Hi, a farm-machinery brand wants us to build a crop-spraying drone under their name. Their customers are growers and spraying contractors with fields too steep, wet or small for a tractor. One person drives out in a pickup, unfolds it, and spends the day filling, flying and swapping packs. Reckon on 50,000 a year. It's a mid-priced machine: cost matters, but a breakdown in the spraying season costs the brand more than a few parts do.

It has to carry 40 litres (40 kg) of spray and put out at least 14 L/min. The pilot should be able to change the drop size from the remote, finer for fungicide and coarser on a windy day. Take-off mass must stay under 103 kg, everything included. It flies on the pack the brand's field chargers already serve: 52.22 V, 30 Ah, 12.1 kg. With a full tank we need 0.11 hours of hover from it. The pack must swap without tools, and the pack maker will shape the case to suit us. Folded, the whole thing must fit in 1.3 x 1.1 x 1.0 m, and one person must fold it by hand without tools. It works in rain, on 40 °C days, with farm chemicals on it, and gets hosed down every evening.

We're a casting and moulding house with our own machining, so keep the bulk of it in that line and buy in the motors and electronics. One real limit: the moulding shop won't take a plastic section over 4.5 mm in one shot, because thicker ones void. Give me a layout you'd stand behind, and tell me straight where it falls short.

The designer's answer:

**What the lift has to be**

The mass budget is 52 kg with the pack, so 92 kg with a full tank. I size the structure for the 103 kg limit. On four arms that is 103 × 9.81 / 4 = 253 N each in hover. The motors should give about twice the 92 kg hover thrust for climbing and control, so the worst lift on an arm is 2 × 92 × 9.81 / 4 = 450 N. For a bad landing I take the full weight, 1,010 N, on one foot.

**Eight rotors on four arms**

Rotors are 1,372 mm across. The front and rear pairs stand 1,440 mm apart, so they can hardly be larger.

One rotor per arm would need √2 times the estimated hover speed of 1,420 rpm, or about 2,000 rpm. That is all a 4 kW motor gives, so nothing would be left for control. Eight single rotors in a ring at the same spacing would span about 5 m and need eight hinges. Two rotors on each of four arms keep both the reserve and the small fold.

Hover takes about 9 N·m per motor at 92 kg and 10 N·m at 103 kg. The bought 100 x 33 outrunner gives 12 N·m continuously and 19 N·m at peak, without a gearbox. Its shaft runs in two 25 x 37 x 7 bearings, 50 mm apart between centres.

**Folding past each other**

Arms that fold straight down are out: the front hinge is 476 mm above the ground and the arm is 783 mm long. They fold sideways by 120° instead. The front hinges are low and lean 7°, so those arms swing back and down. The rear ones are at 588 mm and lean 11°, so those swing forward and up. At one height the arms would collide.

The arms are bought carbon tubes, 50 x 46 mm. At the root sleeve's mouth, 450 N × 0.648 m on a section modulus of 3,480 mm³ gives 84 MPa. At the hinge, 450 N × 0.783 m over ears 52.4 mm apart gives 6.7 kN per ear. That is 112 MPa on a 10 x 6 mm bronze bush, a static load, and 73 MPa on the 14 x 6.6 mm of ear beside it. An 8 mm pin would bend between ear and lug at up to about 700 MPa, too much for a load that returns on every flight. The pin is therefore 10 mm, which gives about 360 MPa, and hardened to class 10.9, which yields at about 900 MPa. Pin and ears are still to be load-tested, with the load repeated, as the ear's 73 MPa leaves out the notch at its hole. That test, the trial cuts of the blades, the thinning of the thick sections in nose lid and atomizer shells and the fold catches hold up the release. The last two are left to the last section and are not in the model yet.

A hook 2.5° past dead centre holds each arm open, and a snap finger keeps its lever shut. Disc springs squeeze friction washers at the pivot to a drag of 12 N·m. The leaning hinge makes about 9 N·m of the arm's weight (70 N × 0.7 m × sin 11°), so on level ground an unlatched arm stays where it is left.

**A frame of two castings and two beams**

A one-piece casting would need a die for a part over 600 mm long that is mostly open middle. I use two A380 crossbeams, joined by sawn 25 x 60 x 2 mm boxes of 6061-T6. At full thrust, a front arm lifts a net 380 N, 571 mm ahead of the middle of two 10 mm pins. With the pins 75 mm apart, the worse one takes 3.1 kN, or 155 MPa on the 2 mm wall.

Forks, arm roots, motor mounts, motor bases, bells and leg sockets are also A380. At this volume dies pay, and machining is kept to seats, joint faces and holes. The legs are two bent 25 x 1.5 mm tubes of 6061-T6. With 1,010 N on a rear foot, the outermost bend, 110 mm aft of it, sees about 180 MPa.

**Blades in two shots**

The blades are glass-filled nylon, 12 mm thick at the root. To respect the 4.5 mm limit, the middle third is moulded first as a core and the skin goes over it. Each blade pivots on a 14 mm stainless sleeve, clamped at both ends. The blade's pull is about 3.8 kN. Over two 99 mm² shear sections that is 19 MPa. A disc spring gives the pivot some friction, so a blade folds by hand and swings into line when the rotor turns.

**Tank and spray**

The tank is blown HDPE. Its belly hangs between the side beams, ahead of the pack, and four hoop beads stiffen it. It rests on three load cells, so the pilot sees what is left.

Pressure nozzles would tie drop size to the tip and the pressure, so a change would mean swapping tips. I use two spinning discs under the rear rotors, where motor speed sets the drops. I expect 150 to 500 µm at 8 L/min each. Two pumps feed them, driven by magnets through a closed can, so no shaft seal meets the chemicals.

Each atomizer hangs on a steel tube through the hollow shaft of the lower rear motor. A bearing in the bell steadies it, which should put its sway near 120 Hz, above the blade passing, which is 67 Hz at most.

**Power, cables and hoses**

Hover at 92 kg takes 8 × 1,675 W / 52.22 V = 257 A, and about 272 A with everything else running. At 103 kg it is 321 A, against 450 A for the pack's socket. Controllers sit on the arms beside their motors, so phase leads stay short. The rear ones plug in at the pack's socket. Two 20 mm² trunks along the side beams, at about 84 A each, feed the front ones and the nose.

Four boards sit in an ASA nose with foam seals, rubber boots and a venting membrane. Arm harnesses run inside the tubes; the rear tubes also carry a 10 mm spray hose.

**Building and servicing it**

Pin and screw the frame together, then add the forks. Build the arms aside with their motors and controllers, and pin them in. The landing gear comes up from below, then load cells, pack socket and nose. The tank drops in from above, and its pumps go on underneath. The lower rear rotors go on over the steel tubes before the atomizers; covers, the other rotors and the pack follow. For service, the pumps come off first; then the tank lifts out after four M5 screws and the level switch's plug. The pack snaps onto two guides and lifts out by a handle that releases it.

**Check against the brief**

- 40 L: 40.6 L by estimate, a thin margin; to be tested by filling a tank.
- Under 103 kg: expected, but not shown until a full drone is weighed. A piece-by-piece estimate with wiring comes to 58.6 kg empty, so 98.6 kg full. That is still under, by 4.4 kg, but 6.6 kg over the 52 kg budget.
- 0.11 h of hover: missed by estimate. At 98.6 kg the drone draws about 300 A, which runs the pack flat in 0.10 h. Only at the 92 kg budget would it last 0.11 h (30 Ah / 272 A). A tank sprays out in 2.5 minutes, so normal work is shorter. Reaching 0.11 h means taking 6.6 kg off the empty drone, for which I see no cheap way: would 0.10 h do?
- The field pack: used, in a case shaped to our guides and socket. Full thrust draws 257 A × 2^1.5 = 727 A for seconds; whether the pack gives that is to be tested. The socket takes 700 A for 20 s at most and 450 A after that, so the flight controller caps the draw at both, or lower if the pack needs it. At 700 A, 1.9 times the 92 kg hover thrust is left.
- 14 L/min: 16 L/min expected at 1.7 bar; to be tested, with the drop sizes.
- Folded size: met by geometry, about 1.1 x 0.9 x 0.9 m with the blades tucked in.
- Folding and pack swap by hand: met; no tool is needed, and an arm takes about (12 + 9 N·m) / 0.7 m = 30 N to swing. Folded arms are held only by friction and weight, good for about 0.3 g, so they must be strapped for the road; the straps are not in the parts list yet and must be added. A forgotten strap could let an arm swing into traffic. Safe holding on the road is therefore missed until each arm has a catch that snaps shut as it folds, its place and its strength for hard braking still to be worked out.
- Rain, washing and chemicals: to be tested.
- 40 °C: to be tested. The radio module has its own fan and should reach about 77 °C in the shut nose.
- 4.5 mm sections: missed locally, in the nose lid and the two atomizer shells. The lid's lugs for the front cover (5.9 mm) and tabs for its side screws (5.6 mm) are over the limit and need coring out; how to do that and still hold the insert and the screw has to be worked out. The shells' rib in the steel tube's groove makes their neck (28 − 18.2) / 2 = 4.9 mm thick; the neck must lose at least 0.4 mm there. The blade's core runs to where the blade is 4.4 mm thick, as 40 mm shorter it would leave 5.0 mm in one shot. Near the widest chord it starts about 3 mm behind the leading edge; at 5.6 mm, the strip of skin ahead of it would be over 4.5 mm thick. Cut trial blades at both places. A plain impeller hub (5 mm) and vent boss on the tank cap (4.8 mm) would be too thick as well, so they are slimmed to 4.4 and 3.6 mm. The screw bosses in lid and front cover are cored to within 4 mm of the outside, as their ends would otherwise reach 4.8 mm.
- Blade strength and flutter: to be tested on a whirl rig with moist blades, before anything flies.
- Breakdowns in the season: not shown; motors, pumps, hinges and latches need an endurance run.
- Work for your own line: frame, arm fittings, blades and covers are cast, moulded or machined. Their share of the cost isn't worked out, and I still need to know whether you blow-mould tanks.
- Cost: not costed; parts, dies and assembly have to be priced before release.

design.py (build123d, millimetres) builds the pieces and their assembly, and ends with product, the parts list, where each made piece names the folder of its shop programs. Its other words: bodies: what moves as one, the first standing still; joins: how the copies of a body hold; joints: a tree, each at 0 in the pose drawn; stops: copies that meet at the end of a range; springs: their two ends; order: each copy with the way it comes from, and how far; show: about six seconds of the product at work; limbs: a latch, tab or flap that bends as part of its piece; carries: the load of its use; yearly: how many are made in a year; spec: the ratings, loads, sizes and flows of such a product; drives: what moves each axis; tools: tool points with their payload; balances: it walks, flies, swims or balances; harnesses: wires and cables with their ends, holds and runs, cut to length. Part 1 of 5:

FILE: design.py
"""Crop-spraying drone: four folding arms, eight coaxial rotors, a 40 L tank and two disc atomizers."""

from functools import cache
from math import asin, atan2, cos, degrees, hypot, radians, sin, sqrt, tan
from typing import NamedTuple

from build123d import *


# The nose points to -y. "Left" is -x and "right" is +x.
BOTH = (1, -1)
FRONT, REAR = -1, 1
CUT, KEEP = Mode.SUBTRACT, Mode.INTERSECT
PITCH = {2: 0.4, 2.5: 0.45, 3: 0.5, 4: 0.7, 5: 0.8, 6: 1.0, 8: 1.25}
SHUT_OFF = 3  # the lean of an opening's edge, where a mould's halves shut on each other
RIB_ROOT = 0.6  # the radius at the foot of a moulded rib or boss
EDGE_BREAK = 0.3  # on the milled edges of the crossbeams, which are too long to tumble


# ---------------------------------------------------------------- features


class Drilling(NamedTuple):
    """A hole that is drilled after forming. With thread, d is the thread's size and thread its depth."""

    at: tuple
    along: tuple
    d: float
    depth: float
    thread: float = 0
    reamed: bool = False
    pitch: float = 0

    @property
    def core(self):
        return round(self.d - (self.pitch or PITCH[self.d]) + 0.01, 1) if self.thread else self.d

    def seat(self, lift=0.0):
        """Where a screw's head bears, lift above the hole's mouth."""
        return facing(self.at, -Vector(self.along)) * Pos(0, 0, lift)


def slope(angle):
    return tan(radians(angle))


def polar(radius, angle, centre=(0, 0)):
    return centre[0] + radius * cos(radians(angle)), centre[1] + radius * sin(radians(angle))


def facing(origin, way):
    return Plane(origin, z_dir=way).location


def spot(place, *point):
    """A point of a piece, in the frame that the piece is placed in."""
    return (place * Pos(*point)).position


def heading(place, *way):
    return (spot(place, *way) - place.position).normalized()


def level(z):
    return Plane.XY.offset(z)


def across(y):
    """The plane at y, with the piece's x and z as its own x and y. It faces -y."""
    return Plane.XZ.offset(-y)


def station(x):
    """The plane at x, with the piece's y and z as its own x and y."""
    return Plane.YZ.offset(x)


def oblong(x0, x1, y0, y1, radius=0):
    return [(x0, y0, radius), (x1, y0, radius), (x1, y1, radius), (x0, y1, radius)]


def outline(corners):
    """A sketch through corners (x, y) or (x, y, radius)."""
    turning = sum(a[0] * b[1] - a[1] * b[0] for a, b in zip(corners, [*corners[1:], corners[0]]))
    with BuildSketch() as sketch:
        Polygon(*[c[:2] for c in corners[:: 1 if turning > 0 else -1]], align=None)
        for x, y, radius in (c for c in corners if len(c) > 2 and c[2]):
            fillet(sketch.vertices().sort_by_distance((x, y, 0))[0], radius)
    return sketch.face()


def prism(corners, plane, height, draft=0.0, mode=Mode.ADD):
    """An outline on a plane, extruded by height (backward if negative), which narrows by draft."""
    face = plane * (outline(corners) if isinstance(corners, list) else corners)
    if not draft:
        return extrude(face, abs(height), dir=plane.z_dir * height, mode=mode)
    solid = Solid.extrude(face, plane.z_dir * height)
    sides = [f for f in solid.faces() if abs(f.normal_at().dot(plane.z_dir)) < 0.5]
    solid = solid.draft(sides, Plane(plane.origin, z_dir=plane.z_dir * height), draft)
    return feature(solid, mode)


def feature(solid, mode=Mode.ADD):
    """Puts a solid into the piece that is being built; outside a piece it is only handed back."""
    if BuildPart._get_context(log=False):
        add(solid, mode=mode)
    return solid


def turned(profile, place=Location(), mode=Mode.ADD):
    """A profile of (radius, z) corners, revolved about the z of place."""
    return revolve(place * (Plane.XZ * outline(profile)), Axis(place), mode=mode)


def peg(start, way, d, length, draft=0.0, mode=Mode.ADD):
    """A round boss or cored hole, d across at start, which narrows by draft."""
    tip = d / 2 - length * slope(draft)
    return turned([(0, 0), (d / 2, 0), (tip, length), (0, length)], facing(start, way), mode)


def drill(holes):
    for hole in holes:
        r = hole.core / 2
        mouth = [(hole.d / 2, 0), (hole.d / 2, hole.thread), (r, hole.thread)] if hole.thread else [(r, 0)]
        turned([(0, 0), *mouth, (r, hole.depth), (0, hole.depth + r * slope(31))], facing(hole.at, hole.along), CUT)


def inside_corners(shape):
    """The edges in which two faces meet in a notch."""
    first, notches = {}, ShapeList()
    for face in shape.faces():
        for edge in (e for e in face.edges() if e.length > 0.001):
            normal = face.normal_at(edge @ 0.5)
            if normal.cross(first.setdefault(edge, normal)).dot(edge % 0.5) < -0.05:
                notches.append(edge)
    return notches


def blend_in(body, radius):
    """Adds a boss, rib or branch, and rounds the corner at its root."""
    add(body)
    fillet(edges(Select.NEW), radius)


def mirrored(facets):
    """The facets, and their mirror images on the other side of x = 0."""
    return [*facets, *(((-p[0], *p[1:]), (-n[0], *n[1:])) for p, n in facets if n[0])]


def faceted(facets, radius, inset=0.0, mode=Mode.ADD):
    """A body bounded by facets (a point, the outward way), its edges rounded; inset shrinks it evenly."""
    core = Solid.make_box(2400, 2400, 2400, Plane((-1200, -1200, -1200)))
    for point, way in facets:
        core = core.split(Plane(point, z_dir=way).offset(-radius), Keep.BOTTOM)
    return feature(core.solid().offset_3d(None, radius - inset, kind=Kind.ARC), mode)


# ---------------------------------------------------------------- rotor blades

ROTOR_D = 1372
BLADE_PIVOT = 33  # from the shaft
PIVOT_D, BLADE_BUSH = 14, 16  # the pivot's steel sleeve, and the bush that runs on it
ROOT_R, ROOT_T, ROOT_FLAT, ROOT_END = 16, 12, 20, 56
BLADE_TIP = ROTOR_D / 2 - BLADE_PIVOT
# From the pivot: span, leading edge, chord, pitch angle, thickness, rise, and the part of the chord where it is thickest.
# The thickness lies forward, which keeps the mass near the lift and the blade free of flutter up to the motor's no-load speed.
BLADE_ROWS = [
    (22, 12, 27, 0, 10.5, 0, 0.33),
    (50, 16, 33, 3, 11.5, 0, 0.33),
    (85, 23, 56, 13, 11, 0, 0.28),
    (130, 35, 92, 19, 9.8, 1, 0.23),
    (185, 42, 112, 18, 9.2, 3, 0.19),
    (250, 41, 110, 15.5, 8.6, 6, 0.19),
    (330, 37, 96, 13, 7.6, 11, 0.19),
    (420, 31, 79, 11, 6.3, 17, 0.19),
    (510, 24, 63, 9.5, 5, 25, 0.19),
    (590, 17, 50, 8.5, 3.8, 33, 0.19),
    (630, 10, 41, 8, 3, 37, 0.19),
    (BLADE_TIP, -2, 27, 8, 2.2, 39, 0.19),
]
BLADE_CAMBER, BLADE_LAND = 0.035, 0.8
BUSH_HOLE = Drilling((0, 0, ROOT_T / 2), (0, 0, -1), BLADE_BUSH, ROOT_T + 2, reamed=True)
CORE_SHARE = 1 / 3  # of the thickness
CORE_ROWS = [*BLADE_ROWS[:9], tuple((a + b) / 2 for a, b in zip(*BLADE_ROWS[8:10]))]  # it ends where the blade is 4.4 mm thick
CORE_FROM = (0.05, 0.05, 0.05, 0.03, 0.025, 0.025, 0.03, 0.035, 0.045, 0.05)  # of the chord, row by row
CORE_TO = (0.85, 0.85, 0.78, 0.67, 0.58, 0.56, 0.52, 0.45, 0.35, 0.35)
CORE_PIPS, CORE_PIP_D = (3, 5, 7), 3  # the rows beyond which pips centre it in the second mould


def on_blade(row, hand, part, side=0):
    """The point at that part of the chord, on the upper face (side 1), the camber line (0) or the lower face (-1)."""
    span, lead, chord, angle, thick, rise, crest = row
    fullness = sqrt(part / crest) * ((1 - part) / (1 - crest)) ** (0.5 / crest - 0.5)
    y = lead - part * chord
    z = BLADE_CAMBER * (chord - 27) * (4 * part * (1 - part) - 0.6) + y * sin(radians(angle))
    return Vector(span, hand * y * cos(radians(angle)), rise + z + side * (BLADE_LAND + (thick - BLADE_LAND) * fullness) / 2)


def blade_curve(row, hand, side, first=0, last=1):
    steps = [k / 8 for k in range(9)]
    return Edge.make_spline([on_blade(row, hand, first + (last - first) * (0.85 * t * t + 0.15 * t), side) for t in steps], parameters=steps)


def blade_section(row, hand, share=1, *reach):
    upper, lower = (blade_curve(row, hand, side * share, *reach) for side in BOTH)
    return Face(Wire([upper, Edge.make_line(upper @ 1, lower @ 1), lower, Edge.make_line(lower @ 0, upper @ 0)]))


@cache
def blade_form(hand):
    """hand 1 turns anticlockwise from above."""
    eye = [(-ROOT_R, ROOT_R, ROOT_R - 1.5), (ROOT_FLAT + 8, ROOT_R, 30), (ROOT_END, 5, 3)]
    with BuildPart() as part:
        for side in BOTH:
            prism(eye + [(x, -y, r) for x, y, r in eye[::-1]], Plane.XY, side * ROOT_T / 2, 1.5)
            split(bisect_by=Plane((ROOT_FLAT, 0, side * ROOT_T / 2), z_dir=(0.08, 0, side)), keep=Keep.BOTTOM)
        loft([blade_section(row, hand) for row in BLADE_ROWS])
    return part.part


def blade_moulding(hand):
    with BuildPart() as part:
        add(blade_form(hand))
        for side in BOTH:
            peg((0, 0, 0), (0, 0, side), BLADE_BUSH - 0.6, ROOT_T, -1, CUT)
    return part.part


@cache
def core_room(hand):
    """The core, with its pips drawn on through the skin."""
    r = ROOT_R - 2
    eye = [(-r, r, r - 1.5), (ROOT_FLAT + 6, r, 20), (ROOT_FLAT + 16, 9, 2)]
    with BuildPart() as part:
        for side in BOTH:
            prism(eye + [(x, -y, radius) for x, y, radius in eye[::-1]], Plane.XY, side * CORE_SHARE * ROOT_T / 2, 1.5)
        loft([blade_section(row, hand, CORE_SHARE, first, last) for row, first, last in zip(CORE_ROWS, CORE_FROM, CORE_TO)], ruled=True)
        for k, side in ((k, side) for k in CORE_PIPS for side in BOTH):
            peg((on_blade(BLADE_ROWS[k], hand, 0.2) + on_blade(BLADE_ROWS[k + 1], hand, 0.2)) / 2, (0, 0, side), CORE_PIP_D, ROOT_T / 2, 2)
    return part.part


def core_moulding(hand):
    with BuildPart() as part:
        add(core_room(hand))
        add(blade_form(hand), mode=KEEP)
    return part.part


def blade_core(hand):
    with BuildPart() as part:
        add(core_moulding(hand))
        drill([BUSH_HOLE])
    return part.part


def blade(hand):
    with BuildPart() as part:
        add(blade_form(hand))
        add(core_room(hand), mode=CUT)
        drill([BUSH_HOLE])
    return part.part


def make_blade_core_ccw():
    return blade_core(1)


def make_blade_core_cw():
    return blade_core(-1)


def make_blade_ccw():
    return blade(1)


def make_blade_cw():
    return blade(-1)


# ---------------------------------------------------------------- arm hinge
# x runs out along the arm, y toward the latch, z along the pin. The arm folds toward -y.

TUBE_D, TUBE_WALL, BOND = 50, 2, 0.1
MOUTH_D = 42  # the harness's way into the tube
HINGE_PIN, PIN_D = (0, -14), 10
KEEPER_D, PIN_PLAY = 8, 0.04
KEEPER_SHANK = KEEPER_D - PIN_PLAY
KEEPER, LATCH_PIVOT, LATCH_PIN_D = (2, 42), (52, 42), 5
LATCH_SENSOR, SENSOR_GAP = (-10, 36), 1.2
FORK_BACK, FORK_PLATE, FORK_EDGE = -62, 6.8, 52
FORK_GAP, FORK_HALF, FORK_R, FORK_MILLED = 30.55, 38, 17, -32
FORK_DRAFT, FORK_EDGE_DRAFT = 1, 2
FORK_BOLTS = [(y, z) for y in (-14, 32) for z in (-22, 22)]
PIN_SEAT, PIN_SEAT_MILLED = 36.3, -15  # flats for the pin's head and washer
CLIP_Y, CLIP_SCREW_Z, CLIP_BORE = 45, 15, {FRONT: 14.5, REAR: 19}  # the harness's clip on the fork's plate
STOP_FACE, FLANGE_T = 20, 5
# Two set screws in line with the keeper stop the spread arm on the fork's milled ends. They are set until the hook pulls with 500 N.
STOP_GAP, STOP_BOSS, STOP_SCREW = 0.8, 10, 16
STOP_SCREWS = [Drilling((STOP_FACE + STOP_BOSS, 41, s * 33.4), (-1, 0, 0), 6, STOP_BOSS + 4, STOP_BOSS + 2) for s in BOTH]
EAR_IN, EAR_OUT, EAR_R, EAR_STOCK, EAR_MILLED = 22.9, 29.5, 13, 0.8, 8
BUSH_D, BUSH_LONG = 12, 6
# The pivot's nut squeezes lugs, friction washers, ears and spacer through nested disc springs. It is set until the arm drags
# with 12 N m, so that an unlatched arm stays where the hand leaves it
LINING_BORE, LINING_T = 10.2, 1
SPACER_D, SPACER_BORE, SPACER_CHAMFER, SPACER_LENGTH = 14, 10.3, 0.3, 2 * EAR_IN - 0.05
DRAG_SPRINGS, DRAG_D, DRAG_BORE, DRAG_T, DRAG_CONE = 3, 18, 6.2, 0.8, 0.12
SLEEVE_R, SLEEVE_END, SLEEVE_DRAFT, TUBE_START = 29, 135, 0.6, 24
LOW_FLANGE, NOTCH_FLOOR, ROOT_SCREW_X = 30.3, 29.5, 118
LEVER_HALF, HANDLE_HALF, LATCH_TRAVEL = 7, 16, 11
HOOK_PAST, HOOK_TIP, HOOK_NECK, HOOK_CORNER = 2.5, 5.5, 10, 3
SPRING_X, SPRING_SEAT, SPRING_FITTED, SPRING_FREE, SPRING_D, SPRING_WIRE = 34, 28, 14, 19, 6, 0.8
HANDLE_END, HANDLE_BACK = 152, 41
CATCH_X, CATCH_HALF, CATCH_WALL, CATCH_LUG = 144, 8, 3, 4
CATCH_T, CATCH_ROOT, CATCH_BARB, CATCH_TRAVEL = 2, 23.5, 1.3, 8  # a thumb's 21 N bends the finger clear of the handle
CATCH_BOLT = Drilling((0, CATCH_LUG, -34), (0, -1, 0), 4.2, 2 * CATCH_LUG + 1)
# The fold ends where this stretch of the root's sleeve lies on the fork's horn; the flange's step stays clear of the lugs
FOLD, HORN_BEARS, HORN_FOOT, HORN_DRAFT, FLANGE_STEP = 120, (40, 52), -18, 1.5, HINGE_PIN[1] + 1

CLIP_HOLE = Drilling((FORK_BACK + FORK_PLATE, CLIP_Y, CLIP_SCREW_Z), (-1, 0, 0), 4, 11, 9)
FORK_HOLES = [
    *(Drilling((FORK_BACK, y, z), (1, 0, 0), 6.6, FORK_PLATE + 1) for y, z in FORK_BOLTS),
    CLIP_HOLE,
    *(Drilling((*at, FORK_HALF), (0, 0, -1), d, 2 * FORK_HALF + 1, reamed=True) for at, d in ((HINGE_PIN, PIN_D), (KEEPER, KEEPER_D))),
    *(Drilling((*LATCH_SENSOR, s * FORK_HALF), (0, 0, -s), 5, 12, 10, pitch=0.5) for s in BOTH),
]
ROOT_SCREWS = [
    Drilling((ROOT_SCREW_X, 0, s * (LOW_FLANGE - (ROOT_SCREW_X - STOP_FACE) * slope(SLEEVE_DRAFT))), (-slope(SLEEVE_DRAFT), 0, -s), 4, 9, 7)
    for s in BOTH
]
ROOT_HOLES = [
    *ROOT_SCREWS,
    *STOP_SCREWS,
    Drilling((*HINGE_PIN, EAR_OUT), (0, 0, -1), BUSH_D, 2 * EAR_OUT + 2, reamed=True),
    Drilling((*LATCH_PIVOT, 14), (0, 0, -1), LATCH_PIN_D, 29, reamed=True),
    Drilling((SPRING_X, SLEEVE_R, 0), (0, -1, 0), SPRING_D + 0.5, SLEEVE_R - SPRING_SEAT - 0.15),
]
LEVER_HOLES = [
    Drilling((*LATCH_PIVOT, LEVER_HALF), (0, 0, -1), LATCH_PIN_D + 0.1, 2 * LEVER_HALF + 2, reamed=True),
    Drilling((SPRING_X, 36, 0), (0, 1, 0), SPRING_D + 1, SPRING_SEAT + SPRING_FITTED - 36.3),
]


def round_corner(centre, radius, first, second):
    """The corner, with its radius, between two edges that touch a circle and face at these angles."""
    return (*polar(radius / cos(radians(second - first) / 2), (first + second) / 2, centre), radius)


def fold_horn():
    """A strut on the fork's plate, whose end faces the folded sleeve."""
    folded = Pos(*HINGE_PIN) * Rot(Z=-FOLD) * Pos(*HINGE_PIN).inverse()
    near, far = (spot(folded, x, (x - STOP_FACE) * slope(SLEEVE_DRAFT) - SLEEVE_R) for x in HORN_BEARS)
    heel = far.Y - (far.X - FORK_BACK) * slope(HORN_DRAFT)
    strut = prism([(FORK_BACK, HORN_FOOT), (near.X, near.Y), (far.X, far.Y), (FORK_BACK, heel)], level(-10), 20, mode=Mode.PRIVATE)
    return strut & prism(oblong(-70, 0, -FORK_PLATE / 2, FORK_PLATE / 2), station(FORK_BACK), 40, HORN_DRAFT, Mode.PRIVATE)


@cache
def fork_casting():
    reach = STOP_FACE - FORK_BACK
    nose = round_corner(HINGE_PIN, FORK_R, FORK_EDGE_DRAFT - 90, -10)
    heel = nose[1] - (nose[0] - FORK_BACK) * slope(FORK_EDGE_DRAFT)
    with BuildPart() as part:
        prism([(FORK_BACK, heel), nose, (STOP_FACE, 1.5), (STOP_FACE, FORK_EDGE - 1.5, 4), (FORK_BACK, FORK_EDGE)], level(-40), 80)
        prism(oblong(-60, 70, -FORK_HALF, FORK_HALF), station(FORK_BACK), reach, FORK_DRAFT, KEEP)
        gap, floor = FORK_GAP - 0.3, FORK_BACK + FORK_PLATE
        prism([(STOP_FACE, -gap), (STOP_FACE, gap), (floor, gap - 1, 2), (floor, 1 - gap, 2)], across(70), 130, mode=CUT)
        blend_in(fold_horn(), 1)
    return part.part


def make_hinge_fork():
    with BuildPart() as part:
        add(fork_casting())
        split(bisect_by=station(STOP_FACE - STOP_GAP), keep=Keep.BOTTOM)
        prism(oblong(FORK_MILLED, STOP_FACE, -FORK_GAP, FORK_GAP), across(70), 130, mode=CUT)
        for side in BOTH:
            prism(oblong(PIN_SEAT_MILLED, STOP_FACE, -60, 70), level(side * PIN_SEAT), side * 3, mode=CUT)
        drill(FORK_HOLES)
    return part.part


@cache
def root_casting():
    face, tall = station(STOP_FACE), PIN_SEAT
    flange = [(-29, LOW_FLANGE, 1.5), (FLANGE_STEP, LOW_FLANGE), (FLANGE_STEP, tall, 1), (50, tall, 12), (50, 7.2), (NOTCH_FLOOR, 7.2)]
    with BuildPart() as ears:
        prism([(STOP_FACE, -27.8), round_corner(HINGE_PIN, EAR_R, 268, 140), (STOP_FACE, 28.5)], level(-40), 80)
        prism(oblong(-50, 50, -EAR_OUT - 0.7, EAR_OUT + 0.7), face, -40, 0.8, KEEP)
        prism(oblong(-50, 50, EAR_STOCK - EAR_IN, EAR_IN - EAR_STOCK), face, -40, -1, CUT)
    with BuildPart() as lugs:
        prism([(STOP_FACE, 20), (STOP_FACE, 49.8), round_corner(LATCH_PIVOT, 7, 88.6, 25), (69.9, 20)], level(-20), 40)
        prism(oblong(0, 60, -13.5, 13.5), face, 60, 1, KEEP)
        prism(oblong(0, 60, -7.2, 7.2), face, 60, -SLEEVE_DRAFT, CUT)
    with BuildPart() as part:
        prism([*flange, *((c[0], -c[1], *c[2:]) for c in flange[::-1])], face, FLANGE_T, SLEEVE_DRAFT)
        peg(face.origin, (1, 0, 0), 2 * SLEEVE_R, SLEEVE_END - STOP_FACE, SLEEVE_DRAFT)
        prism(oblong(-7.5, 7.5, -LOW_FLANGE, LOW_FLANGE, 1.6), face, SLEEVE_END - STOP_FACE, SLEEVE_DRAFT)
        add([ears.part, lugs.part])
        for hole in STOP_SCREWS:
            peg((STOP_FACE, *hole.at[1:]), (1, 0, 0), 12, STOP_BOSS, 2)
            peg((STOP_FACE, *hole.at[1:]), (1, 0, 0), hole.core - 1, STOP_BOSS, -2, CUT)
        bore = TUBE_D / 2 - 0.2
        core = [(MOUTH_D / 2 + 1, STOP_FACE), (MOUTH_D / 2, STOP_FACE + 1.5), (MOUTH_D / 2 + 0.3, TUBE_START + 0.4)]
        turned([(0, STOP_FACE), *core, (bore - 1.1, TUBE_START + 0.4), (bore, SLEEVE_END), (0, SLEEVE_END)], Rot(Y=90), CUT)
    return part.part


def make_arm_root():
    with BuildPart() as part:
        add(root_casting())
        bore = TUBE_D / 2 + BOND
        turned([(0, TUBE_START), (bore, TUBE_START), (bore, SLEEVE_END - 0.6), (bore + 0.6, SLEEVE_END), (0, SLEEVE_END)], Rot(Y=90), CUT)
        for side in BOTH:
            prism(oblong(-20, STOP_FACE, -40, 40), level(side * EAR_OUT), side * 2, mode=CUT)
        prism(oblong(-20, EAR_MILLED, -40, 40), level(-EAR_IN), 2 * EAR_IN, mode=CUT)
        drill(ROOT_HOLES)
    return part.part


def hook_face(y):
    """The hook's undercut face. Shut, it lies past dead centre, so that the arm's load draws the keeper into its throat."""
    return KEEPER[0] - KEEPER_SHANK / 2 / cos(radians(HOOK_PAST)) + (y - KEEPER[1]) * slope(HOOK_PAST)


HOOK_FLOOR = KEEPER[1] - KEEPER_SHANK / 2
HOOK_SLOT = [polar(HOOK_CORNER, -HOOK_PAST, (hook_face(y), y)) for y in (KEEPER[1] + 12, HOOK_FLOOR + HOOK_CORNER)]


@cache
def lever_forging():
    """The hook's back is the lead-in."""
    floor, tip, heel = HOOK_FLOOR, KEEPER[1] + HOOK_TIP, HOOK_FLOOR - HOOK_NECK
    hook = [(8, floor, 2), (hook_face(floor) + 0.6, floor, HOOK_CORNER), (hook_face(tip) + 0.6, tip, 1.2), (-4.5, tip, 1), (-13, 36, 3), (-9, heel, 4), (8, heel, 4)]
    shank = [(19, 36.5, 3), (42, 36.5, 3), (50, 35, 3), (80, 34.6, 1), (80, 39.4, 1), (58, 49, 8), (14, 47, 4)]
    handle = [(73, 34, 2), (122, 32.5, 8), (134, 35.5, 5), (HANDLE_END, 35.5, 1.5), (HANDLE_END, HANDLE_BACK, 1.5), (133, HANDLE_BACK, 8), (121, 38, 5), (73, 40.5, 2)]
    with BuildPart() as part:
        for side in BOTH:
            prism(hook + shank, Plane.XY, side * LEVER_HALF, 3)
            prism(handle, Plane.XY, side * HANDLE_HALF, 3)
    return part.part


def make_latch_lever():
    with BuildPart() as part:
        add(lever_forging())
        with BuildSketch():
            SlotCenterPoint((Vector(HOOK_SLOT[0]) + Vector(HOOK_SLOT[1])) / 2, HOOK_SLOT[0], 2 * HOOK_CORNER)
        extrude(amount=LEVER_HALF, both=True, mode=CUT)
        drill(LEVER_HOLES)
    return part.part


def make_latch_spring():
    with BuildPart() as part:
        turned(oblong(SPRING_D / 2 - SPRING_WIRE, SPRING_D / 2, 0, SPRING_FITTED))
    return part.part


@cache
def catch_moulding():
    """A slit collar on the tube, whose finger snaps over the shut handle."""
    inner, barb, tip = HANDLE_HALF + 0.4, HANDLE_BACK - 0.6, HANDLE_HALF - CATCH_BARB
    outer = inner + CATCH_T
    finger = [(20.5, inner), (barb, inner), (barb, tip), (barb + 0.8, tip), (barb + 8.6, tip + 4.3, 0.6), (barb + 7.7, tip + 6.1, 0.6), (barb + 3.3, outer), (19.5, outer)]
    with BuildSketch() as section:
        Circle(TUBE_D / 2 + CATCH_WALL)
        add([outline(finger), outline(oblong(-CATCH_LUG, CATCH_LUG, CATCH_BOLT.at[2] - 5.5, 0, 1))])
        fillet(section.vertices().sort_by_distance((CATCH_ROOT, inner, 0))[:2], 0.8)
        Circle(TUBE_D / 2, mode=CUT)
        add(outline(oblong(-1, 1, -50, 0)), mode=CUT)
    with BuildPart() as part:
        for side in BOTH:
            prism(section.face(), station(0), side * CATCH_HALF, 0.6)
    return part.part


def make_latch_catch():
    with BuildPart() as part:
        add(catch_moulding())
        drill([CATCH_BOLT])
    return part.part


PIN_LENGTH, PIN_HEAD, PIN_HEAD_T, PIN_SOCKET, PIN_SOCKET_DEEP = 2 * PIN_SEAT - 0.2, 13, 3.5, 5, 2.5
PIN_THREAD, PIN_STUB = 6, 11


def lug_pin(d):
    """Solid through both lugs, with its thread and lock nut below them. Each fork has two: the arm's pivot and the latch's keeper."""
    r, head, stub, end = (d - PIN_PLAY) / 2, PIN_HEAD / 2, PIN_THREAD / 2, -PIN_LENGTH - PIN_STUB
    blank = stub - 0.325 * PITCH[PIN_THREAD]
    with BuildPart() as part:
        turned([(0, end), (blank, end), (stub, end + 0.3), (stub, -PIN_LENGTH - 1.2), (blank, -PIN_LENGTH - 1.2), (blank, -PIN_LENGTH),
                (r - 0.3, -PIN_LENGTH), (r, 0.8 - PIN_LENGTH), (r, 0), (head, 0), (head, PIN_HEAD_T, 1), (0, PIN_HEAD_T)])
        hex_socket(PIN_HEAD_T, PIN_SOCKET, PIN_SOCKET_DEEP)
    return part.part


def make_hinge_pin():
    """Hardened to class 10.9, as it bends between the root's ears and the fork's lugs."""
    return lug_pin(PIN_D)


def make_latch_keeper():
    return lug_pin(KEEPER_D)


def make_hinge_spacer():
    """It takes the pivot's squeeze between the root's ears, and the folded harness bends round it."""
    with BuildPart() as part:
        add(ring(SPACER_BORE, SPACER_D, SPACER_LENGTH))
        chamfer(part.edges().filter_by(GeomType.CIRCLE).group_by(SortBy.RADIUS)[-1], SPACER_CHAMFER)
    return part.part


# ---------------------------------------------------------------- rotor head
# x runs out along the arm and z along the shafts; the origin lies between the two motors.

MOUNT_FACE, MOUNT_HALF, MOUNT_WALL = 34, 42, 2.6  # the cage under the shells
MOUNT_IN, MOUNT_OUT, MOUNT_SLEEVE_END, MOUNT_SLEEVE_R, TUBE_END = -59, 56, -160, 28, -59
HEAD_GROMMET = -105  # it grips the harness inside the tube
MOTOR_FEET = [(x, y) for x in (-50, 50) for y in (-35, 35)]
LANCE_D, LANCE_BORE, LANCE_PITCH = 20, 16, 1
ESC_FACE, ESC_BACK, ESC_FINS, ESC_HALF, ESC_IN, ESC_OUT, ESC_EAR = 29.5, 52, 62, 27, -178, -72, 3
ESC_SCREWS = [(x, z) for x in (-88, -150) for z in (-31.5, 31.5)]
ESC_BAR = 36
POD_R, POD_WAIST, POD_TOP, POD_MOUTH, POD_WALL = 77.5, 32, 64, 56.5, 2
SHROUD_END, SHROUD_HALF, SHROUD_SIDE, SHELL_SCREW_Z = -80, 38, 67, 29.5
LENS_LENGTH, LENS_WALL = 15, 1.6

MOTOR_HOLES = [Drilling((x, y, s * MOUNT_FACE), (0, 0, -s), 5, 12, 10.5) for s in BOTH for x, y in MOTOR_FEET]
ESC_HOLES = [Drilling((x, s * ESC_FACE, z), (0, -s, 0), 4, 13, 10.5) for s in BOTH for x, z in ESC_SCREWS]
SHELL_HOLES = [Drilling((0, s * MOUNT_HALF, z * SHELL_SCREW_Z), (0, -s, 0), 4, 12, 9.5) for s in BOTH for z in BOTH]
MOUNT_SCREWS = [Drilling((ESC_SCREWS[-1][0], 0, s * ESC_BAR), (0, 0, -s), 5, 15, 13) for s in BOTH]
MOUNT_HOLES = MOTOR_HOLES + ESC_HOLES + SHELL_HOLES + MOUNT_SCREWS


@cache
def mount_casting():
    top, inner, thick = MOUNT_FACE + 0.9, MOUNT_FACE - MOUNT_WALL - 0.7, MOUNT_FACE - 9
    roof = [(MOUNT_IN + 5, thick, 2), (-44.5, thick, 2), (-42, inner, 2), (-14, inner, 2), (-12, thick, 2),
            (12, thick, 2), (14, inner, 2), (42, inner, 2), (44.5, thick, 2), (MOUNT_OUT - 3.6, thick, 2)]
    with BuildPart() as part:
        for side in BOTH:
            prism(oblong(MOUNT_IN, MOUNT_OUT, -top, top, 2), across(0), side * MOUNT_HALF, 0.8)
        peg((MOUNT_IN + 1, 0, 0), (-1, 0, 0), 2 * MOUNT_SLEEVE_R, MOUNT_IN + 1 - MOUNT_SLEEVE_END)
        for side in BOTH:
            prism(roof + [(x, -z, r) for x, z, r in roof[::-1]], across(0), side * MOUNT_HALF, -1, CUT)
            prism([(side * 29.5, -19, 5), (side * 29.5, 19, 5), (side * 50, 24), (side * 50, -24)], station(-70), 140, mode=CUT)
            for x, _ in ESC_SCREWS[::2]:
                prism(oblong(x - 4.5, x + 4.5, -ESC_BAR, ESC_BAR, 1.5), across(0), side * ESC_FACE, 1)
        turned(mount_core(), Rot(Y=90), CUT)
    return part.part


def mount_core():
    bore, mouth = TUBE_D / 2 - 0.2, MOUTH_D / 2
    return [(0, MOUNT_SLEEVE_END), (bore, MOUNT_SLEEVE_END), (bore - 1.1, TUBE_END - 0.4),
            (mouth + 0.3, TUBE_END - 0.4), (mouth, MOUNT_IN + 5), (0, MOUNT_IN + 5)]


def make_motor_mount():
    bore = TUBE_D / 2 + BOND
    with BuildPart() as part:
        add(mount_casting())
        for side in BOTH:
            prism(oblong(MOUNT_IN - 2, MOUNT_OUT + 2, -50, 50), level(side * MOUNT_FACE), side * 2, mode=CUT)
        turned([(0, MOUNT_SLEEVE_END), (bore + 0.6, MOUNT_SLEEVE_END), (bore, MOUNT_SLEEVE_END + 0.6), (bore, TUBE_END), (0, TUBE_END)], Rot(Y=90), CUT)
        peg((0, 0, -MOUNT_FACE), (0, 0, 1), LANCE_D, 12, mode=CUT)  # M20 x 1 for the atomizer's lance
        drill(MOUNT_HOLES)
    return part.part


def well(start, way, depth, d=9.0, wall=2.0, hole=4.5, draft=1.0, inside=None, root=1.0, corner=0.5):
    """A screw well whose floor lies on start; it opens along way. inside is the body that its wall stays in.

    root is the radius where it meets the shell, corner the one beside the screw's head."""
    blend_in(peg(start, way, d + 2 * wall, depth, -draft, Mode.PRIVATE) & inside, root)
    turned([(0, wall), (d / 2, wall, corner), (d / 2 + depth * slope(draft), wall + depth), (0, wall + depth)], facing(start, way), CUT)
    peg(start, way, hole, wall, mode=CUT)


@cache
def pod_form(inset=0.0):
    r, lip = POD_R - inset, POD_MOUTH + 2.5 - inset * 1.15
    half = [(0, POD_TOP), (lip, POD_TOP), (r, POD_WAIST - inset * 0.27, 14 - inset)]
    with BuildPart() as form:
        turned(half + [(c[0], -c[1], *c[2:]) for c in half[::-1]], Rot(Z=-90))
        split(bisect_by=across(0), keep=Keep.BOTTOM)
        high, side = SHROUD_HALF - inset, SHROUD_SIDE - inset
        prism([(0, -high), (side, 1.2 - high, 8 - inset), (side, high - 1.2, 8 - inset), (0, high)], station(SHROUD_END), -SHROUD_END - 10)
        prism([(SHROUD_END, 0), (SHROUD_END + 90 * slope(SHUT_OFF), 90), (-99, 90), (-99, 0)], level(-50), 100, mode=CUT)
        fillet(inside_corners(form.part), POD_WALL / 2 + inset)
    return form.part


def make_pod_shell():
    """One half of the cover round a pair of motor bases; the other half is the same, turned over."""
    with BuildPart() as part:
        add(pod_form())
        seam = [(POD_MOUTH + 1, POD_TOP - 2), (POD_MOUTH + 7, POD_TOP - 2, 2), (POD_R + 4, POD_WAIST + 1, 14)]
        prism(seam + [(c[0], -c[1], *c[2:]) for c in seam[::-1]], across(0), -2.5, 2)
        add(pod_form(POD_WALL), mode=CUT)
        for hole in SHELL_HOLES[:2]:
            well(hole.at, (0, 1, 0), 40, inside=pod_form(POD_WALL / 2))
    return part.part


def make_motor_controller():
    with BuildPart() as part:
        prism(oblong(ESC_IN, ESC_OUT, -ESC_HALF, ESC_HALF, 4), across(ESC_FACE), ESC_FACE - ESC_BACK)
        for x in range(ESC_IN + 6, SHROUD_END - 4, 7):
            prism([(ESC_BACK, -ESC_HALF), (ESC_FINS, -ESC_HALF, 5), (ESC_FINS, ESC_HALF, 5), (ESC_BACK, ESC_HALF)], station(x), 2.2)
        for x, z in ESC_SCREWS:
            prism(oblong(x - 5, x + 5, z - 5.5, z + 5.5, 1), across(ESC_FACE), -ESC_EAR)
            peg((x, ESC_FACE, z), (0, 1, 0), 4.5, ESC_EAR, mode=CUT)
        block(ESC_OUT, ESC_OUT + 4, 32, 41, -22, 6)  # supply and bus terminals
        for z in (-10, 0, 10):
            peg((ESC_IN, 41, z), (-1, 0, 0), 5, 4)  # position lamps
    return part.part


def lens_form(inset=0.0, mode=Mode.ADD):
    sides = [((s * 11, 0, 0), (s, 0, 0.04)) for s in BOTH] + [((0, s * 25, 0), (0, s, 0.04)) for s in BOTH]
    body = faceted([*sides, ((0, 0, LENS_LENGTH), (0, 0, 1)), ((0, 0, -20), (0, 0, -1))], 4, inset, Mode.PRIVATE)
    return feature(body.split(Plane.XY), mode)


def make_lamp_lens():
    with BuildPart() as part:
        lens_form()
        lens_form(LENS_WALL, CUT)
    return part.part


# ---------------------------------------------------------------- motor
# z runs from the mount's face to the blades. The inside is that of outrunners of its size

STATOR_D, STACK, STATOR_BORE, STATOR_Z, SLOTS = 100, 33, 44, 34, 36
TOWER_TOP, FOOT_T = STATOR_Z + STACK, 6
BEARING_BORE, BEARING_D, BEARING_W, BEARING_RACE = 25, 37, 7, 28.8  # 6805
BEARING_SEAT = BEARING_D - 0.02  # N7
BEARINGS_Z = (10, TOWER_TOP - BEARING_W)
RING_D, RING_BORE, RING_Z = 109, 101, 31
BELL_Z, BELL_TOP, SEAT_Z, BELL_HUB, BELL_SKIRT, SEAT_PAD = 73, 76.5, 85, 33, 69.5, 21
STEADY_D, STEADY_W, STEADY_RACE = 27, 4, 22.4  # 6704, between a lower rear bell and the atomizer's lance
HEAD_SEAT = SEAT_Z - 6.5
SHAFT_END, SHAFT_BORE, SHAFT_BORED, SHAFT_HEAD, SHAFT_HEAD_T, SHAFT_PRESS = 7, 21, 22, 26.8, 2, 0.07
JOURNAL, SHAFT_WAIST = BEARING_BORE - 0.02, 24.8  # the rotor slides into its bearings, with retaining compound
CIRCLIP_T, CIRCLIP_GROOVE, CIRCLIP_GROOVE_W = 1.2, 23.9, 1.3  # DIN 471, 25
COVER_D, COVER_T, VANES = 128, 2, 18
STOCK, FORGING_STOCK = 0.5, 1  # on cast and on forged faces that are machined
WASHER_D, WASHER_T = 26, 1.5
DISH_D, DISH_T, DISH_FITTED = 28, 0.8, 1.3  # DIN 2093 C28, 1.8 free: its 680 N give 1 N m, which holds a blade and lets it swing into line
CLAMP_T, CLAMP_BOSS, CLAMP_CROWN, CLAMP_PAD, CLAMP_SCREW_Y = 6, 30, 3, 11, 21
CLAMP_GAP = ROOT_T + 2 * WASHER_T + DISH_FITTED
PIVOT_SUNK, PIVOT_BORE, PIVOT_SHANK = 2, 8.3, PIVOT_D - 0.04  # the sleeve stands in bored seats of bell and clamp
PIVOT_LENGTH = CLAMP_GAP + 2 * PIVOT_SUNK
BELL_VENTS = [polar(37, a) for a in (42, 74, 106, 138, 222, 254, 286, 318)]
# A blade folds until its root meets the clamp's boss.
BLADE_FOLD = 180 - degrees(asin((ROOT_R - ROOT_T / 2 * slope(1.5) + CLAMP_BOSS / 2 - (WASHER_T + DISH_FITTED - FORGING_STOCK) * slope(3)) / BLADE_PIVOT))

PIVOT_HOLES = [Drilling((s * BLADE_PIVOT, 0, SEAT_Z), (0, 0, -1), 8, 17, 15) for s in BOTH]
CLAMP_SCREWS = [Drilling((0, s * CLAMP_SCREW_Y, SEAT_Z), (0, 0, -1), 5, 16, 14) for s in BOTH]
BELL_PADS = [(hole, SEAT_PAD) for hole in PIVOT_HOLES] + [(hole, CLAMP_PAD) for hole in CLAMP_SCREWS]
CLAMP_HOLES = [
    *(Drilling((*h.at[:2], CLAMP_T), (0, 0, -1), 8.5, CLAMP_T + 2) for h in PIVOT_HOLES),
    *(Drilling((*h.at[:2], CLAMP_T), (0, 0, -1), 5.5, CLAMP_T + CLAMP_GAP + 1) for h in CLAMP_SCREWS),
    Drilling((0, 0, CLAMP_T + CLAMP_CROWN), (0, 0, -1), 22, CLAMP_CROWN + CLAMP_T + CLAMP_GAP + 1),
]
FOOT_HOLES = [Drilling((x, y, FOOT_T), (0, 0, -1), 5.5, FOOT_T + 1) for x, y in MOTOR_FEET]
# Rain and wash water that come down the hollow shaft leave under the lower bearing
DRAIN_HOLES = [Drilling((0, s * (STATOR_BORE / 2 + 2.2), 3), (0, -s, 0), 4, 8) for s in BOTH]
TOWER_WAIST = 38  # where the two core pins meet


@cache
def base_casting():
    seat, bore = STATOR_BORE / 2, BEARING_D / 2
    with BuildPart() as part:
        turned([(0, -STOCK), (seat + 2.2, -STOCK), (seat + 1.6, STATOR_Z + STOCK), (seat + 0.9, STATOR_Z + STOCK), (seat + 0.3, TOWER_TOP + STOCK), (0, TOWER_TOP + STOCK)])
        for x, y in MOTOR_FEET:
            arm, reach = Plane((0, 0, -STOCK), x_dir=(x, y, 0), z_dir=(0, 0, 1)), hypot(x, y)
            prism([(0, -7), (reach + 6, -6, 5.5), (reach + 6, 6, 5.5), (0, 7)], arm, FOOT_T + STOCK, 2)
            rib = prism(oblong(0, reach - 7, -2.2, 2.2), arm, 26, 1.5, Mode.PRIVATE)
            add(rib.split(Plane(arm.from_local_coords((reach - 8, 0, FOOT_T + 1)), z_dir=arm.x_dir * 0.55 + arm.z_dir), Keep.BOTTOM))
        low, high = BEARINGS_Z[0] + BEARING_W - STOCK, BEARINGS_Z[1] + STOCK
        turned([(0, -STOCK), (bore - 0.3, -STOCK), (bore - 0.8, low), (17.4, low), (16.9, TOWER_WAIST), (17.4, high),
                (bore - 0.6, high), (bore - 0.3, TOWER_TOP + STOCK), (0, TOWER_TOP + STOCK)], mode=CUT)
    return part.part


def make_motor_base():
    bore = BEARING_SEAT / 2
    with BuildPart() as part:
        add(base_casting())
        turned([(0, 0), (80, 0), (80, STATOR_Z), (STATOR_BORE / 2, STATOR_Z), (STATOR_BORE / 2, TOWER_TOP - 0.6), (STATOR_BORE / 2 - 0.6, TOWER_TOP), (0, TOWER_TOP)], mode=KEEP)
        for mouth, floor, way in ((0, BEARINGS_Z[0] + BEARING_W, 1), (TOWER_TOP, BEARINGS_Z[1], -1)):
            turned([(0, mouth), (bore + 0.5, mouth), (bore, mouth + way * 0.5), (bore, floor), (0, floor)], mode=CUT)
        drill(FOOT_HOLES + DRAIN_HOLES)
    return part.part


@cache
def bell_casting():
    rim, spigot, hub, bore, top = RING_D / 2, RING_BORE / 2, BELL_HUB / 2, BEARING_BORE / 2, SEAT_Z + STOCK
    with BuildPart() as part:
        turned([(bore - 0.8, TOWER_TOP - STOCK), (BEARING_RACE / 2 - 0.3, TOWER_TOP - STOCK), (hub, TOWER_TOP + 2), (hub + 0.2, BELL_Z, 1),
                (spigot - 2.7, BELL_Z, 0.6), (spigot - 2.5, BELL_SKIRT), (spigot + 0.4, BELL_SKIRT), (spigot + 0.5, BELL_Z - STOCK), (rim, BELL_Z - STOCK),
                (rim - 0.2, BELL_TOP, 1), (hub, BELL_TOP), (hub - 0.3, top), (bore - 0.3, top)])
        for hole, pad in BELL_PADS:
            peg((*hole.at[:2], BELL_TOP), (0, 0, 1), pad, top - BELL_TOP, 2)
            peg((*hole.at[:2], top), (0, 0, -1), hole.core - 0.2, top - BELL_Z, 2, CUT)
        for x, y in BELL_VENTS:
            peg((x, y, BELL_Z), (0, 0, 1), 14, 5, -4, CUT)
    return part.part


def make_motor_bell():
    bore, recess, spigot = BEARING_BORE / 2, STEADY_D / 2 - 0.01, RING_BORE / 2 - 0.03
    with BuildPart() as part:
        add(bell_casting())
        turned([(bore, TOWER_TOP), (spigot, TOWER_TOP), (spigot, BELL_Z), (60, BELL_Z), (60, SEAT_Z), (recess, SEAT_Z),
                (recess, HEAD_SEAT), (bore + 0.3, HEAD_SEAT), (bore, HEAD_SEAT - 0.3)], mode=KEEP)
        drill(PIVOT_HOLES + CLAMP_SCREWS)
        for hole in PIVOT_HOLES:
            peg(hole.at, hole.along, PIVOT_D, PIVOT_SUNK, mode=CUT)
    return part.part


def shaft_outside():
    """From the circlip's end up: two bearing seats with a waist between them, press seat, head."""
    r, waist, press = JOURNAL / 2, SHAFT_WAIST / 2, (BEARING_BORE + SHAFT_PRESS) / 2
    low, high = BEARINGS_Z[0] + BEARING_W + 1, BEARINGS_Z[1] - 1
    return [(r - 0.5, SHAFT_END), (r, SHAFT_END + 0.5), (r, low), (waist, low + 1), (waist, high - 1), (r, high), (r, TOWER_TOP + 0.2),
            (press, TOWER_TOP + 1), (press, HEAD_SEAT), (SHAFT_HEAD / 2, HEAD_SEAT), (SHAFT_HEAD / 2, HEAD_SEAT + SHAFT_HEAD_T)]


SHAFT_INSIDE = [(SHAFT_BORED / 2, SHAFT_END), (SHAFT_BORED / 2, BEARINGS_Z[1] - 3), (SHAFT_BORE / 2, BEARINGS_Z[1])]


def make_motor_shaft():
    """Hollow, and bored true to its seats, so that the atomizer's lance can pass."""
    with BuildPart() as part:
        turned([*shaft_outside(), (SHAFT_BORE / 2, HEAD_SEAT + SHAFT_HEAD_T), *SHAFT_INSIDE[::-1]])
        turned(oblong(CIRCLIP_GROOVE / 2, 15, BEARINGS_Z[0] - CIRCLIP_GROOVE_W, BEARINGS_Z[0]), mode=CUT)
    return part.part


def make_stator():
    with BuildPart() as part:
        turned([(STATOR_BORE / 2 + 0.02, 0), (STATOR_D / 2, 0), (STATOR_D / 2, STACK), (STATOR_BORE / 2 + 0.02, STACK)])
        with BuildSketch():
            with PolarLocations(31, 8):
                Circle(5.5)
            with PolarLocations(STATOR_D / 2, SLOTS, 5):
                Rectangle(4, 1.6)
        extrude(amount=STACK, mode=CUT)
        with BuildSketch(level(-4)):
            with PolarLocations(43, SLOTS):
                Rectangle(8.6, 6)
        extrude(amount=STACK + 8)
    return part.part


def ring(bore, outside, height, z=0.0):
    with BuildPart() as part:
        turned(oblong(bore / 2, outside / 2, z, z + height))
    return part.part


def make_magnet_ring():
    with BuildPart() as part:
        add(ring(RING_BORE, RING_D, BELL_Z - RING_Z))
        with BuildSketch():
            with PolarLocations(RING_BORE / 2, 42):
                Rectangle(4, 1.2)
        extrude(amount=STACK + 3, mode=CUT)
    return part.part


def make_bearing_outer():
    race, rim = BEARING_RACE / 2 + 0.05, BEARING_D / 2
    with BuildPart() as part:
        turned([(race, 0.3), (rim - 1.9, 0.3), (rim - 1.9, 0), (rim, 0, 0.5), (rim, BEARING_W, 0.5), (rim - 1.9, BEARING_W), (rim - 1.9, BEARING_W - 0.3), (race, BEARING_W - 0.3)])
    return part.part

def make_circlip():
    with BuildPart() as part:
        add(ring(CIRCLIP_GROOVE, 29.5, CIRCLIP_T))
        prism([(0, 0), (20, -3), (20, 3)], Plane.XY, CIRCLIP_T, mode=CUT)
    return part.part


def make_cooling_cover():
    """A radial fan on the bell, keyed by its pads and held down by the blades' washers."""
    high = SEAT_Z - COVER_T - BELL_TOP
    with BuildPart() as part:
        turned([(0, 0), (COVER_D / 2, 0), (COVER_D / 2 - 0.1, COVER_T, 1.2), (0, COVER_T)])
        vane = prism(oblong(47, COVER_D / 2 - 0.5, -0.8, 0.8), Plane.XY, -high, 1.5, Mode.PRIVATE)
        with PolarLocations(0, VANES):
            add(vane)
        for at, d in [((0, 0), BELL_HUB), *((hole.at[:2], pad) for hole, pad in BELL_PADS)]:
            peg((*at, 0), (0, 0, 1), d + 0.2, COVER_T, -1, CUT)
    return part.part


@cache
def clamp_forging():
    with BuildSketch() as bridge:
        SlotCenterToCenter(2 * BLADE_PIVOT, DISH_D + 2)
        SlotCenterToCenter(2 * CLAMP_SCREW_Y, 18, rotation=90)
        fillet(bridge.vertices().sort_by_distance((0, 0, 0))[:4], 5)
    with BuildSketch() as boss:
        Circle(CLAMP_BOSS / 2)
        SlotCenterToCenter(2 * CLAMP_SCREW_Y, 12, rotation=90)
    with BuildPart() as part:
        prism(bridge.face(), level(-FORGING_STOCK), CLAMP_T + FORGING_STOCK, 5)
        fillet(part.edges().group_by(Axis.Z)[-1], 3)
        turned([(0, CLAMP_T - 2), (14.2, CLAMP_T - 2), (13, CLAMP_T + CLAMP_CROWN, 2), (0, CLAMP_T + CLAMP_CROWN)])
        prism(boss.face(), level(-FORGING_STOCK), -CLAMP_GAP, 3)
    return part.part


def make_blade_clamp():
    with BuildPart() as part:
        add(clamp_forging())
        split(bisect_by=level(-CLAMP_GAP))
        drill(CLAMP_HOLES)
        for hole in PIVOT_HOLES:
            turned([(0, -2), (DISH_D / 2 + 2, -2), (DISH_D / 2 + 2, 0), (PIVOT_D / 2, 0), (PIVOT_D / 2, PIVOT_SUNK), (0, PIVOT_SUNK)], Pos(*hole.at[:2]), CUT)
    return part.part


def make_blade_sleeve():
    """Clamped between bell and clamp, it takes a blade's 3.8 kN in double shear."""
    with BuildPart() as part:
        add(ring(PIVOT_BORE, PIVOT_SHANK, PIVOT_LENGTH))
        chamfer(part.edges().filter_by(GeomType.CIRCLE).group_by(SortBy.RADIUS)[-1], 0.3)
    return part.part


def make_blade_spring():
    """As fitted."""
    bore, rim = PIVOT_D / 2 + 0.1, DISH_D / 2
    with BuildPart() as part:
        turned([(bore, 0), (bore + 0.5, 0), (rim, DISH_FITTED - DISH_T), (rim, DISH_FITTED), (rim - 0.5, DISH_FITTED), (bore, DISH_T)])
    return part.part


# ---------------------------------------------------------------- arms and frame
# The frame's castings and covers are drawn where they stand.

# By end: the root and the tip of the right arm's axis, and how far hinge and rotor axes lean toward the latch.
ARM_ROOT = {FRONT: (210, -265, 476), REAR: (215, 320, 588)}
ARM_TIP = {FRONT: (840, -720, 570), REAR: (825, 720, 562)}
HINGE_LEAN = {FRONT: -7, REAR: 11}
ROTOR_LEAN = {FRONT: 4, REAR: 8}
CORNERS = [(end, side) for end in (FRONT, REAR) for side in BOTH]
# By end: y of the open rim and of the web, z of the underside and of the top.
BEAM_RIM, BEAM_WEB = {FRONT: -198, REAR: 250}, {FRONT: -279, REAR: 338}
BEAM_BOTTOM, BEAM_TOP = {FRONT: 424, REAR: 542}, {FRONT: 516, REAR: 638}
BEAM_WALL, WEB_WALL, END_WALL, BEAM_LAND = 3, 3, 8.5, 8.5
WINDOW_X = {FRONT: (77, 108), REAR: (36, 108)}
SIDE_IN, SIDE_OUT, SIDE_HIGH, SIDE_WALL, SIDE_GAP = 153, 178, 60, 2, 1
SIDE_Z = {FRONT: 470, REAR: 580}
SIDE_RUN = Vector(0, BEAM_RIM[REAR] - BEAM_RIM[FRONT], SIDE_Z[REAR] - SIDE_Z[FRONT])
SIDE_SLOPE = degrees(atan2(SIDE_RUN.Z, SIDE_RUN.Y))
# The spigots lead each arm's moment into a side beam. Their pins and screws: from the rim, and toward the level edge
SPIGOT_T, SPIGOT_HALF, SPIGOT_LENGTH, SPIGOT_STOCK, BEAM_DRAFT = 7.5, 27, 96, 1.2, 0.55
SPIGOT_PIN, SPIGOT_PINS = 10, [(12, 2), (87, 10)]  # they take the moment without play: 3.1 kN each at full thrust, 155 MPa on the beam's wall
SPIGOT_SCREWS = [(27, -8), (27, 12), (72, 0), (72, 17.5)]

BOARD_T, BOARD_LIFT, BOARD_R = 1.6, 7, 2
DAMPED, DAMPER_T = "Avionics board", 2  # it rides on four soft grommets, for its inertial sensors
# Each board's size and the place of its middle
BOARD_SIZE = {"Distribution board": (148, 80), "Spray board": (100, 70), "Avionics board": (82, 48), "Radio board": (64, 36)}
BOARD_THICK = {name: 2.4 if name == "Distribution board" else BOARD_T for name in BOARD_SIZE}
BOARD_HOLE = {name: 4.3 if name == DAMPED else 3.2 for name in BOARD_SIZE}
FLOOR_BOARDS = {"Spray board": (46, -353), "Avionics board": (-52, -342), "Radio board": (-67, -390)}
BOARD_AT = {name: Pos(*at, BEAM_BOTTOM[FRONT] + BOARD_LIFT + (DAMPER_T + 1) * (name == DAMPED)) for name, at in FLOOR_BOARDS.items()}
BOARD_AT["Distribution board"] = Pos(0, BEAM_WEB[FRONT] - BOARD_LIFT, 474) * Rot(X=90)


def board_screws(name):
    width, height = BOARD_SIZE[name]
    return [(x * (width / 2 - 4.5), y * (height / 2 - 4.5)) for x in BOTH for y in BOTH]


def on_side(point, side):
    return Vector(side * point[0], *point[1:])


def arm_length(end):
    return (Vector(ARM_TIP[end]) - Vector(ARM_ROOT[end])).length


def arm_place(end, side, origin, lean):
    out = (on_side(ARM_TIP[end], side) - on_side(ARM_ROOT[end], side)).normalized()
    upright = Plane(on_side(origin, side), x_dir=out, z_dir=Vector(0, 0, 1) - out * out.Z)
    return upright.location * Rot(X=-end * side * lean)


def hinge_place(end, side):
    """Forks and roots are the same on all arms; two sets lie upside down."""
    return arm_place(end, side, ARM_ROOT[end], HINGE_LEAN[end]) * Rot(X=90 - 90 * end * side)


def pod_place(end, side):
    return arm_place(end, side, ARM_TIP[end], ROTOR_LEAN[end])


def side_z(y):
    """The height of the side beams' middle at y."""
    return SIDE_Z[FRONT] + (y - BEAM_RIM[FRONT]) * slope(SIDE_SLOPE)


def arm_tube(end, side):
    """In the frame of its hinge. The screw holes at its far end set the rotors' lean."""
    head = hinge_place(end, side).inverse() * pod_place(end, side)
    with BuildPart() as part:
        turned(oblong(TUBE_D / 2 - TUBE_WALL, TUBE_D / 2, TUBE_START, arm_length(end) + TUBE_END), Rot(X=90) * Rot(Y=90))
        for place, holes in ((Location(), ROOT_SCREWS), (head, MOUNT_SCREWS)):
            for hole in holes:
                peg(spot(place, *hole.at), heading(place, *hole.along), hole.d + 0.1, 16, mode=CUT)
    return part.part


# Landing gear. Each hoop lies in a plane that leans inward; its bends are given by their centres (y, height, hand).
LEG_D, LEG_WALL, LEG_BEND, LEG_FOOT_X, LEG_LEAN = 25, 1.5, 55, 222, 6.6
LEG_BENDS = [(-322, 140, 1), (-296, LEG_BEND, 1), (-122, 35, -1), (160, 35, -1), (315, LEG_BEND, 1), (370, 125, 1)]
LEG_RAKE = {FRONT: 23, REAR: 19}
SOCKET_T, SOCKET_DROP, SOCKET_LENGTH, SOCKET_D, SOCKET_LAND, SOCKET_BOLT = 6, 13, 62, 35, 18.5, 42
SOCKET_BORE, SOCKET_SLIT = LEG_D + 0.2, 38  # bored for the coated tube, and slit so that its bolt squeezes it
CROSSBAR_D, CROSSBAR_WALL, CROSSBAR_Z = 20, 1.5, {FRONT: 256, REAR: 215}
TEE_WALL, TEE_HALF, TEE_BRANCH, TEE_SEAT, TEE_BOLT, TEE_ROOT = 3, 30, 50, 17, 36, 0.8
HOOP = Pos(LEG_FOOT_X, 0, LEG_D / 2) * Rot(Y=-LEG_LEAN)
SOCKET_SCREWS = {FRONT: [(143, -213), (108, -213), (108, -262)], REAR: [(126, 264), (96, 264), (96, 320)]}


def leg_axis(end, z):
    """The point of the right hoop's front or rear leg at height z, and the way up along it."""
    y, high, _ = LEG_BENDS[0 if end == FRONT else -1]
    rake = radians(LEG_RAKE[end])
    knee, up = spot(HOOP, 0, y + end * LEG_BEND * cos(rake), high + LEG_BEND * sin(rake)), heading(HOOP, 0, -end * sin(rake), cos(rake))
    return knee + up * ((z - knee.Z) / up.Z), up


def leg_place(end, side, z):
    """z up along the leg, x toward the other hoop."""
    at, up = (on_side(tuple(v), side) for v in leg_axis(end, z))
    return Plane(at, x_dir=Vector(-side, 0, 0) + up * side * up.X, z_dir=up).location


def hoop_place(side):
    return Pos(side * LEG_FOOT_X, 0, LEG_D / 2) * Rot(Y=-side * LEG_LEAN)


@cache
def hoop_path():
    """The hoop's straights and bends in turn, from the top of its front leg."""
    tops = [spot(HOOP.inverse() * leg_place(end, 1, BEAM_BOTTOM[end]), 0, 0, -SOCKET_DROP) for end in (FRONT, REAR)]
    ways = [-90 - LEG_RAKE[FRONT]]
    for (y0, z0, hand0), (y1, z1, hand1) in zip(LEG_BENDS, LEG_BENDS[1:]):
        ways.append(degrees(atan2(z1 - z0, y1 - y0) + asin((hand0 - hand1) * LEG_BEND / hypot(y1 - y0, z1 - z0))))
    ways.append(90 + LEG_RAKE[REAR])
    edges, last = [], tops[0]
    for (y, z, hand), a, b in zip(LEG_BENDS, ways, ways[1:]):
        arc = [Vector(0, *polar(LEG_BEND, way - 90 * hand, (y, z))) for way in (a, (a + b) / 2, b)]
        edges += [Edge.make_line(last, arc[0]), Edge.make_three_point_arc(*arc)]
        last = arc[-1]
    return [*edges, Edge.make_line(last, tops[1])]


def cross_hole(place, point, d, half):
    """A hole right through, along the y of place."""
    return Drilling(tuple(spot(place, point[0], half, point[1])), tuple(heading(place, 0, -1, 0)), d, 2 * half + 1)


def hoop_holes(side):
    return [
        cross_hole(hoop_place(side).inverse() * leg_place(end, side, z), (0, drop), 4.2, LEG_D / 2)
        for end in (FRONT, REAR)
        for z, drop in ((BEAM_BOTTOM[end], -SOCKET_BOLT), (CROSSBAR_Z[end], 0))
    ]


def bent_tube(path, d, wall):
    with BuildPart() as part:
        with BuildSketch(Plane(path[0] @ 0, z_dir=path[0] % 0)):
            Circle(d / 2)
            Circle(d / 2 - wall, mode=CUT)
        sweep(path=Wire(path))
    return part.part


def landing_hoop(side):
    with BuildPart() as part:
        add(bent_tube(hoop_path(), LEG_D, LEG_WALL))
        drill(hoop_holes(side))
    return part.part


def socket_top(end, side):
    """The crossbeam's underside, in the frame of a leg socket."""
    return Plane(leg_place(end, side, BEAM_BOTTOM[end]).inverse() * Pos(0, 0, BEAM_BOTTOM[end]))


def socket_holes(end, side):
    top = socket_top(end, side)
    flange = [Drilling(tuple(top.from_local_coords((side * x, y))), tuple(-top.z_dir), 5.5, SOCKET_T + 1) for x, y in SOCKET_SCREWS[end]]
    return [*flange, cross_hole(Location(), (0, -SOCKET_BOLT), 4.2, SOCKET_LAND)]


SOCKET_FLANGE = {FRONT: [(96, -201), (158, -201), (200, -246), (194, -292), (150, -290), (96, -273)],
                 REAR: [(84, 252), (186, 256), (186, 314), (140, 332), (84, 332)]}


def socket_pocket(mode=Mode.ADD):
    return peg((0, 0, 3 - SOCKET_DROP), (0, 0, 1), LEG_D, 25, -3, mode)
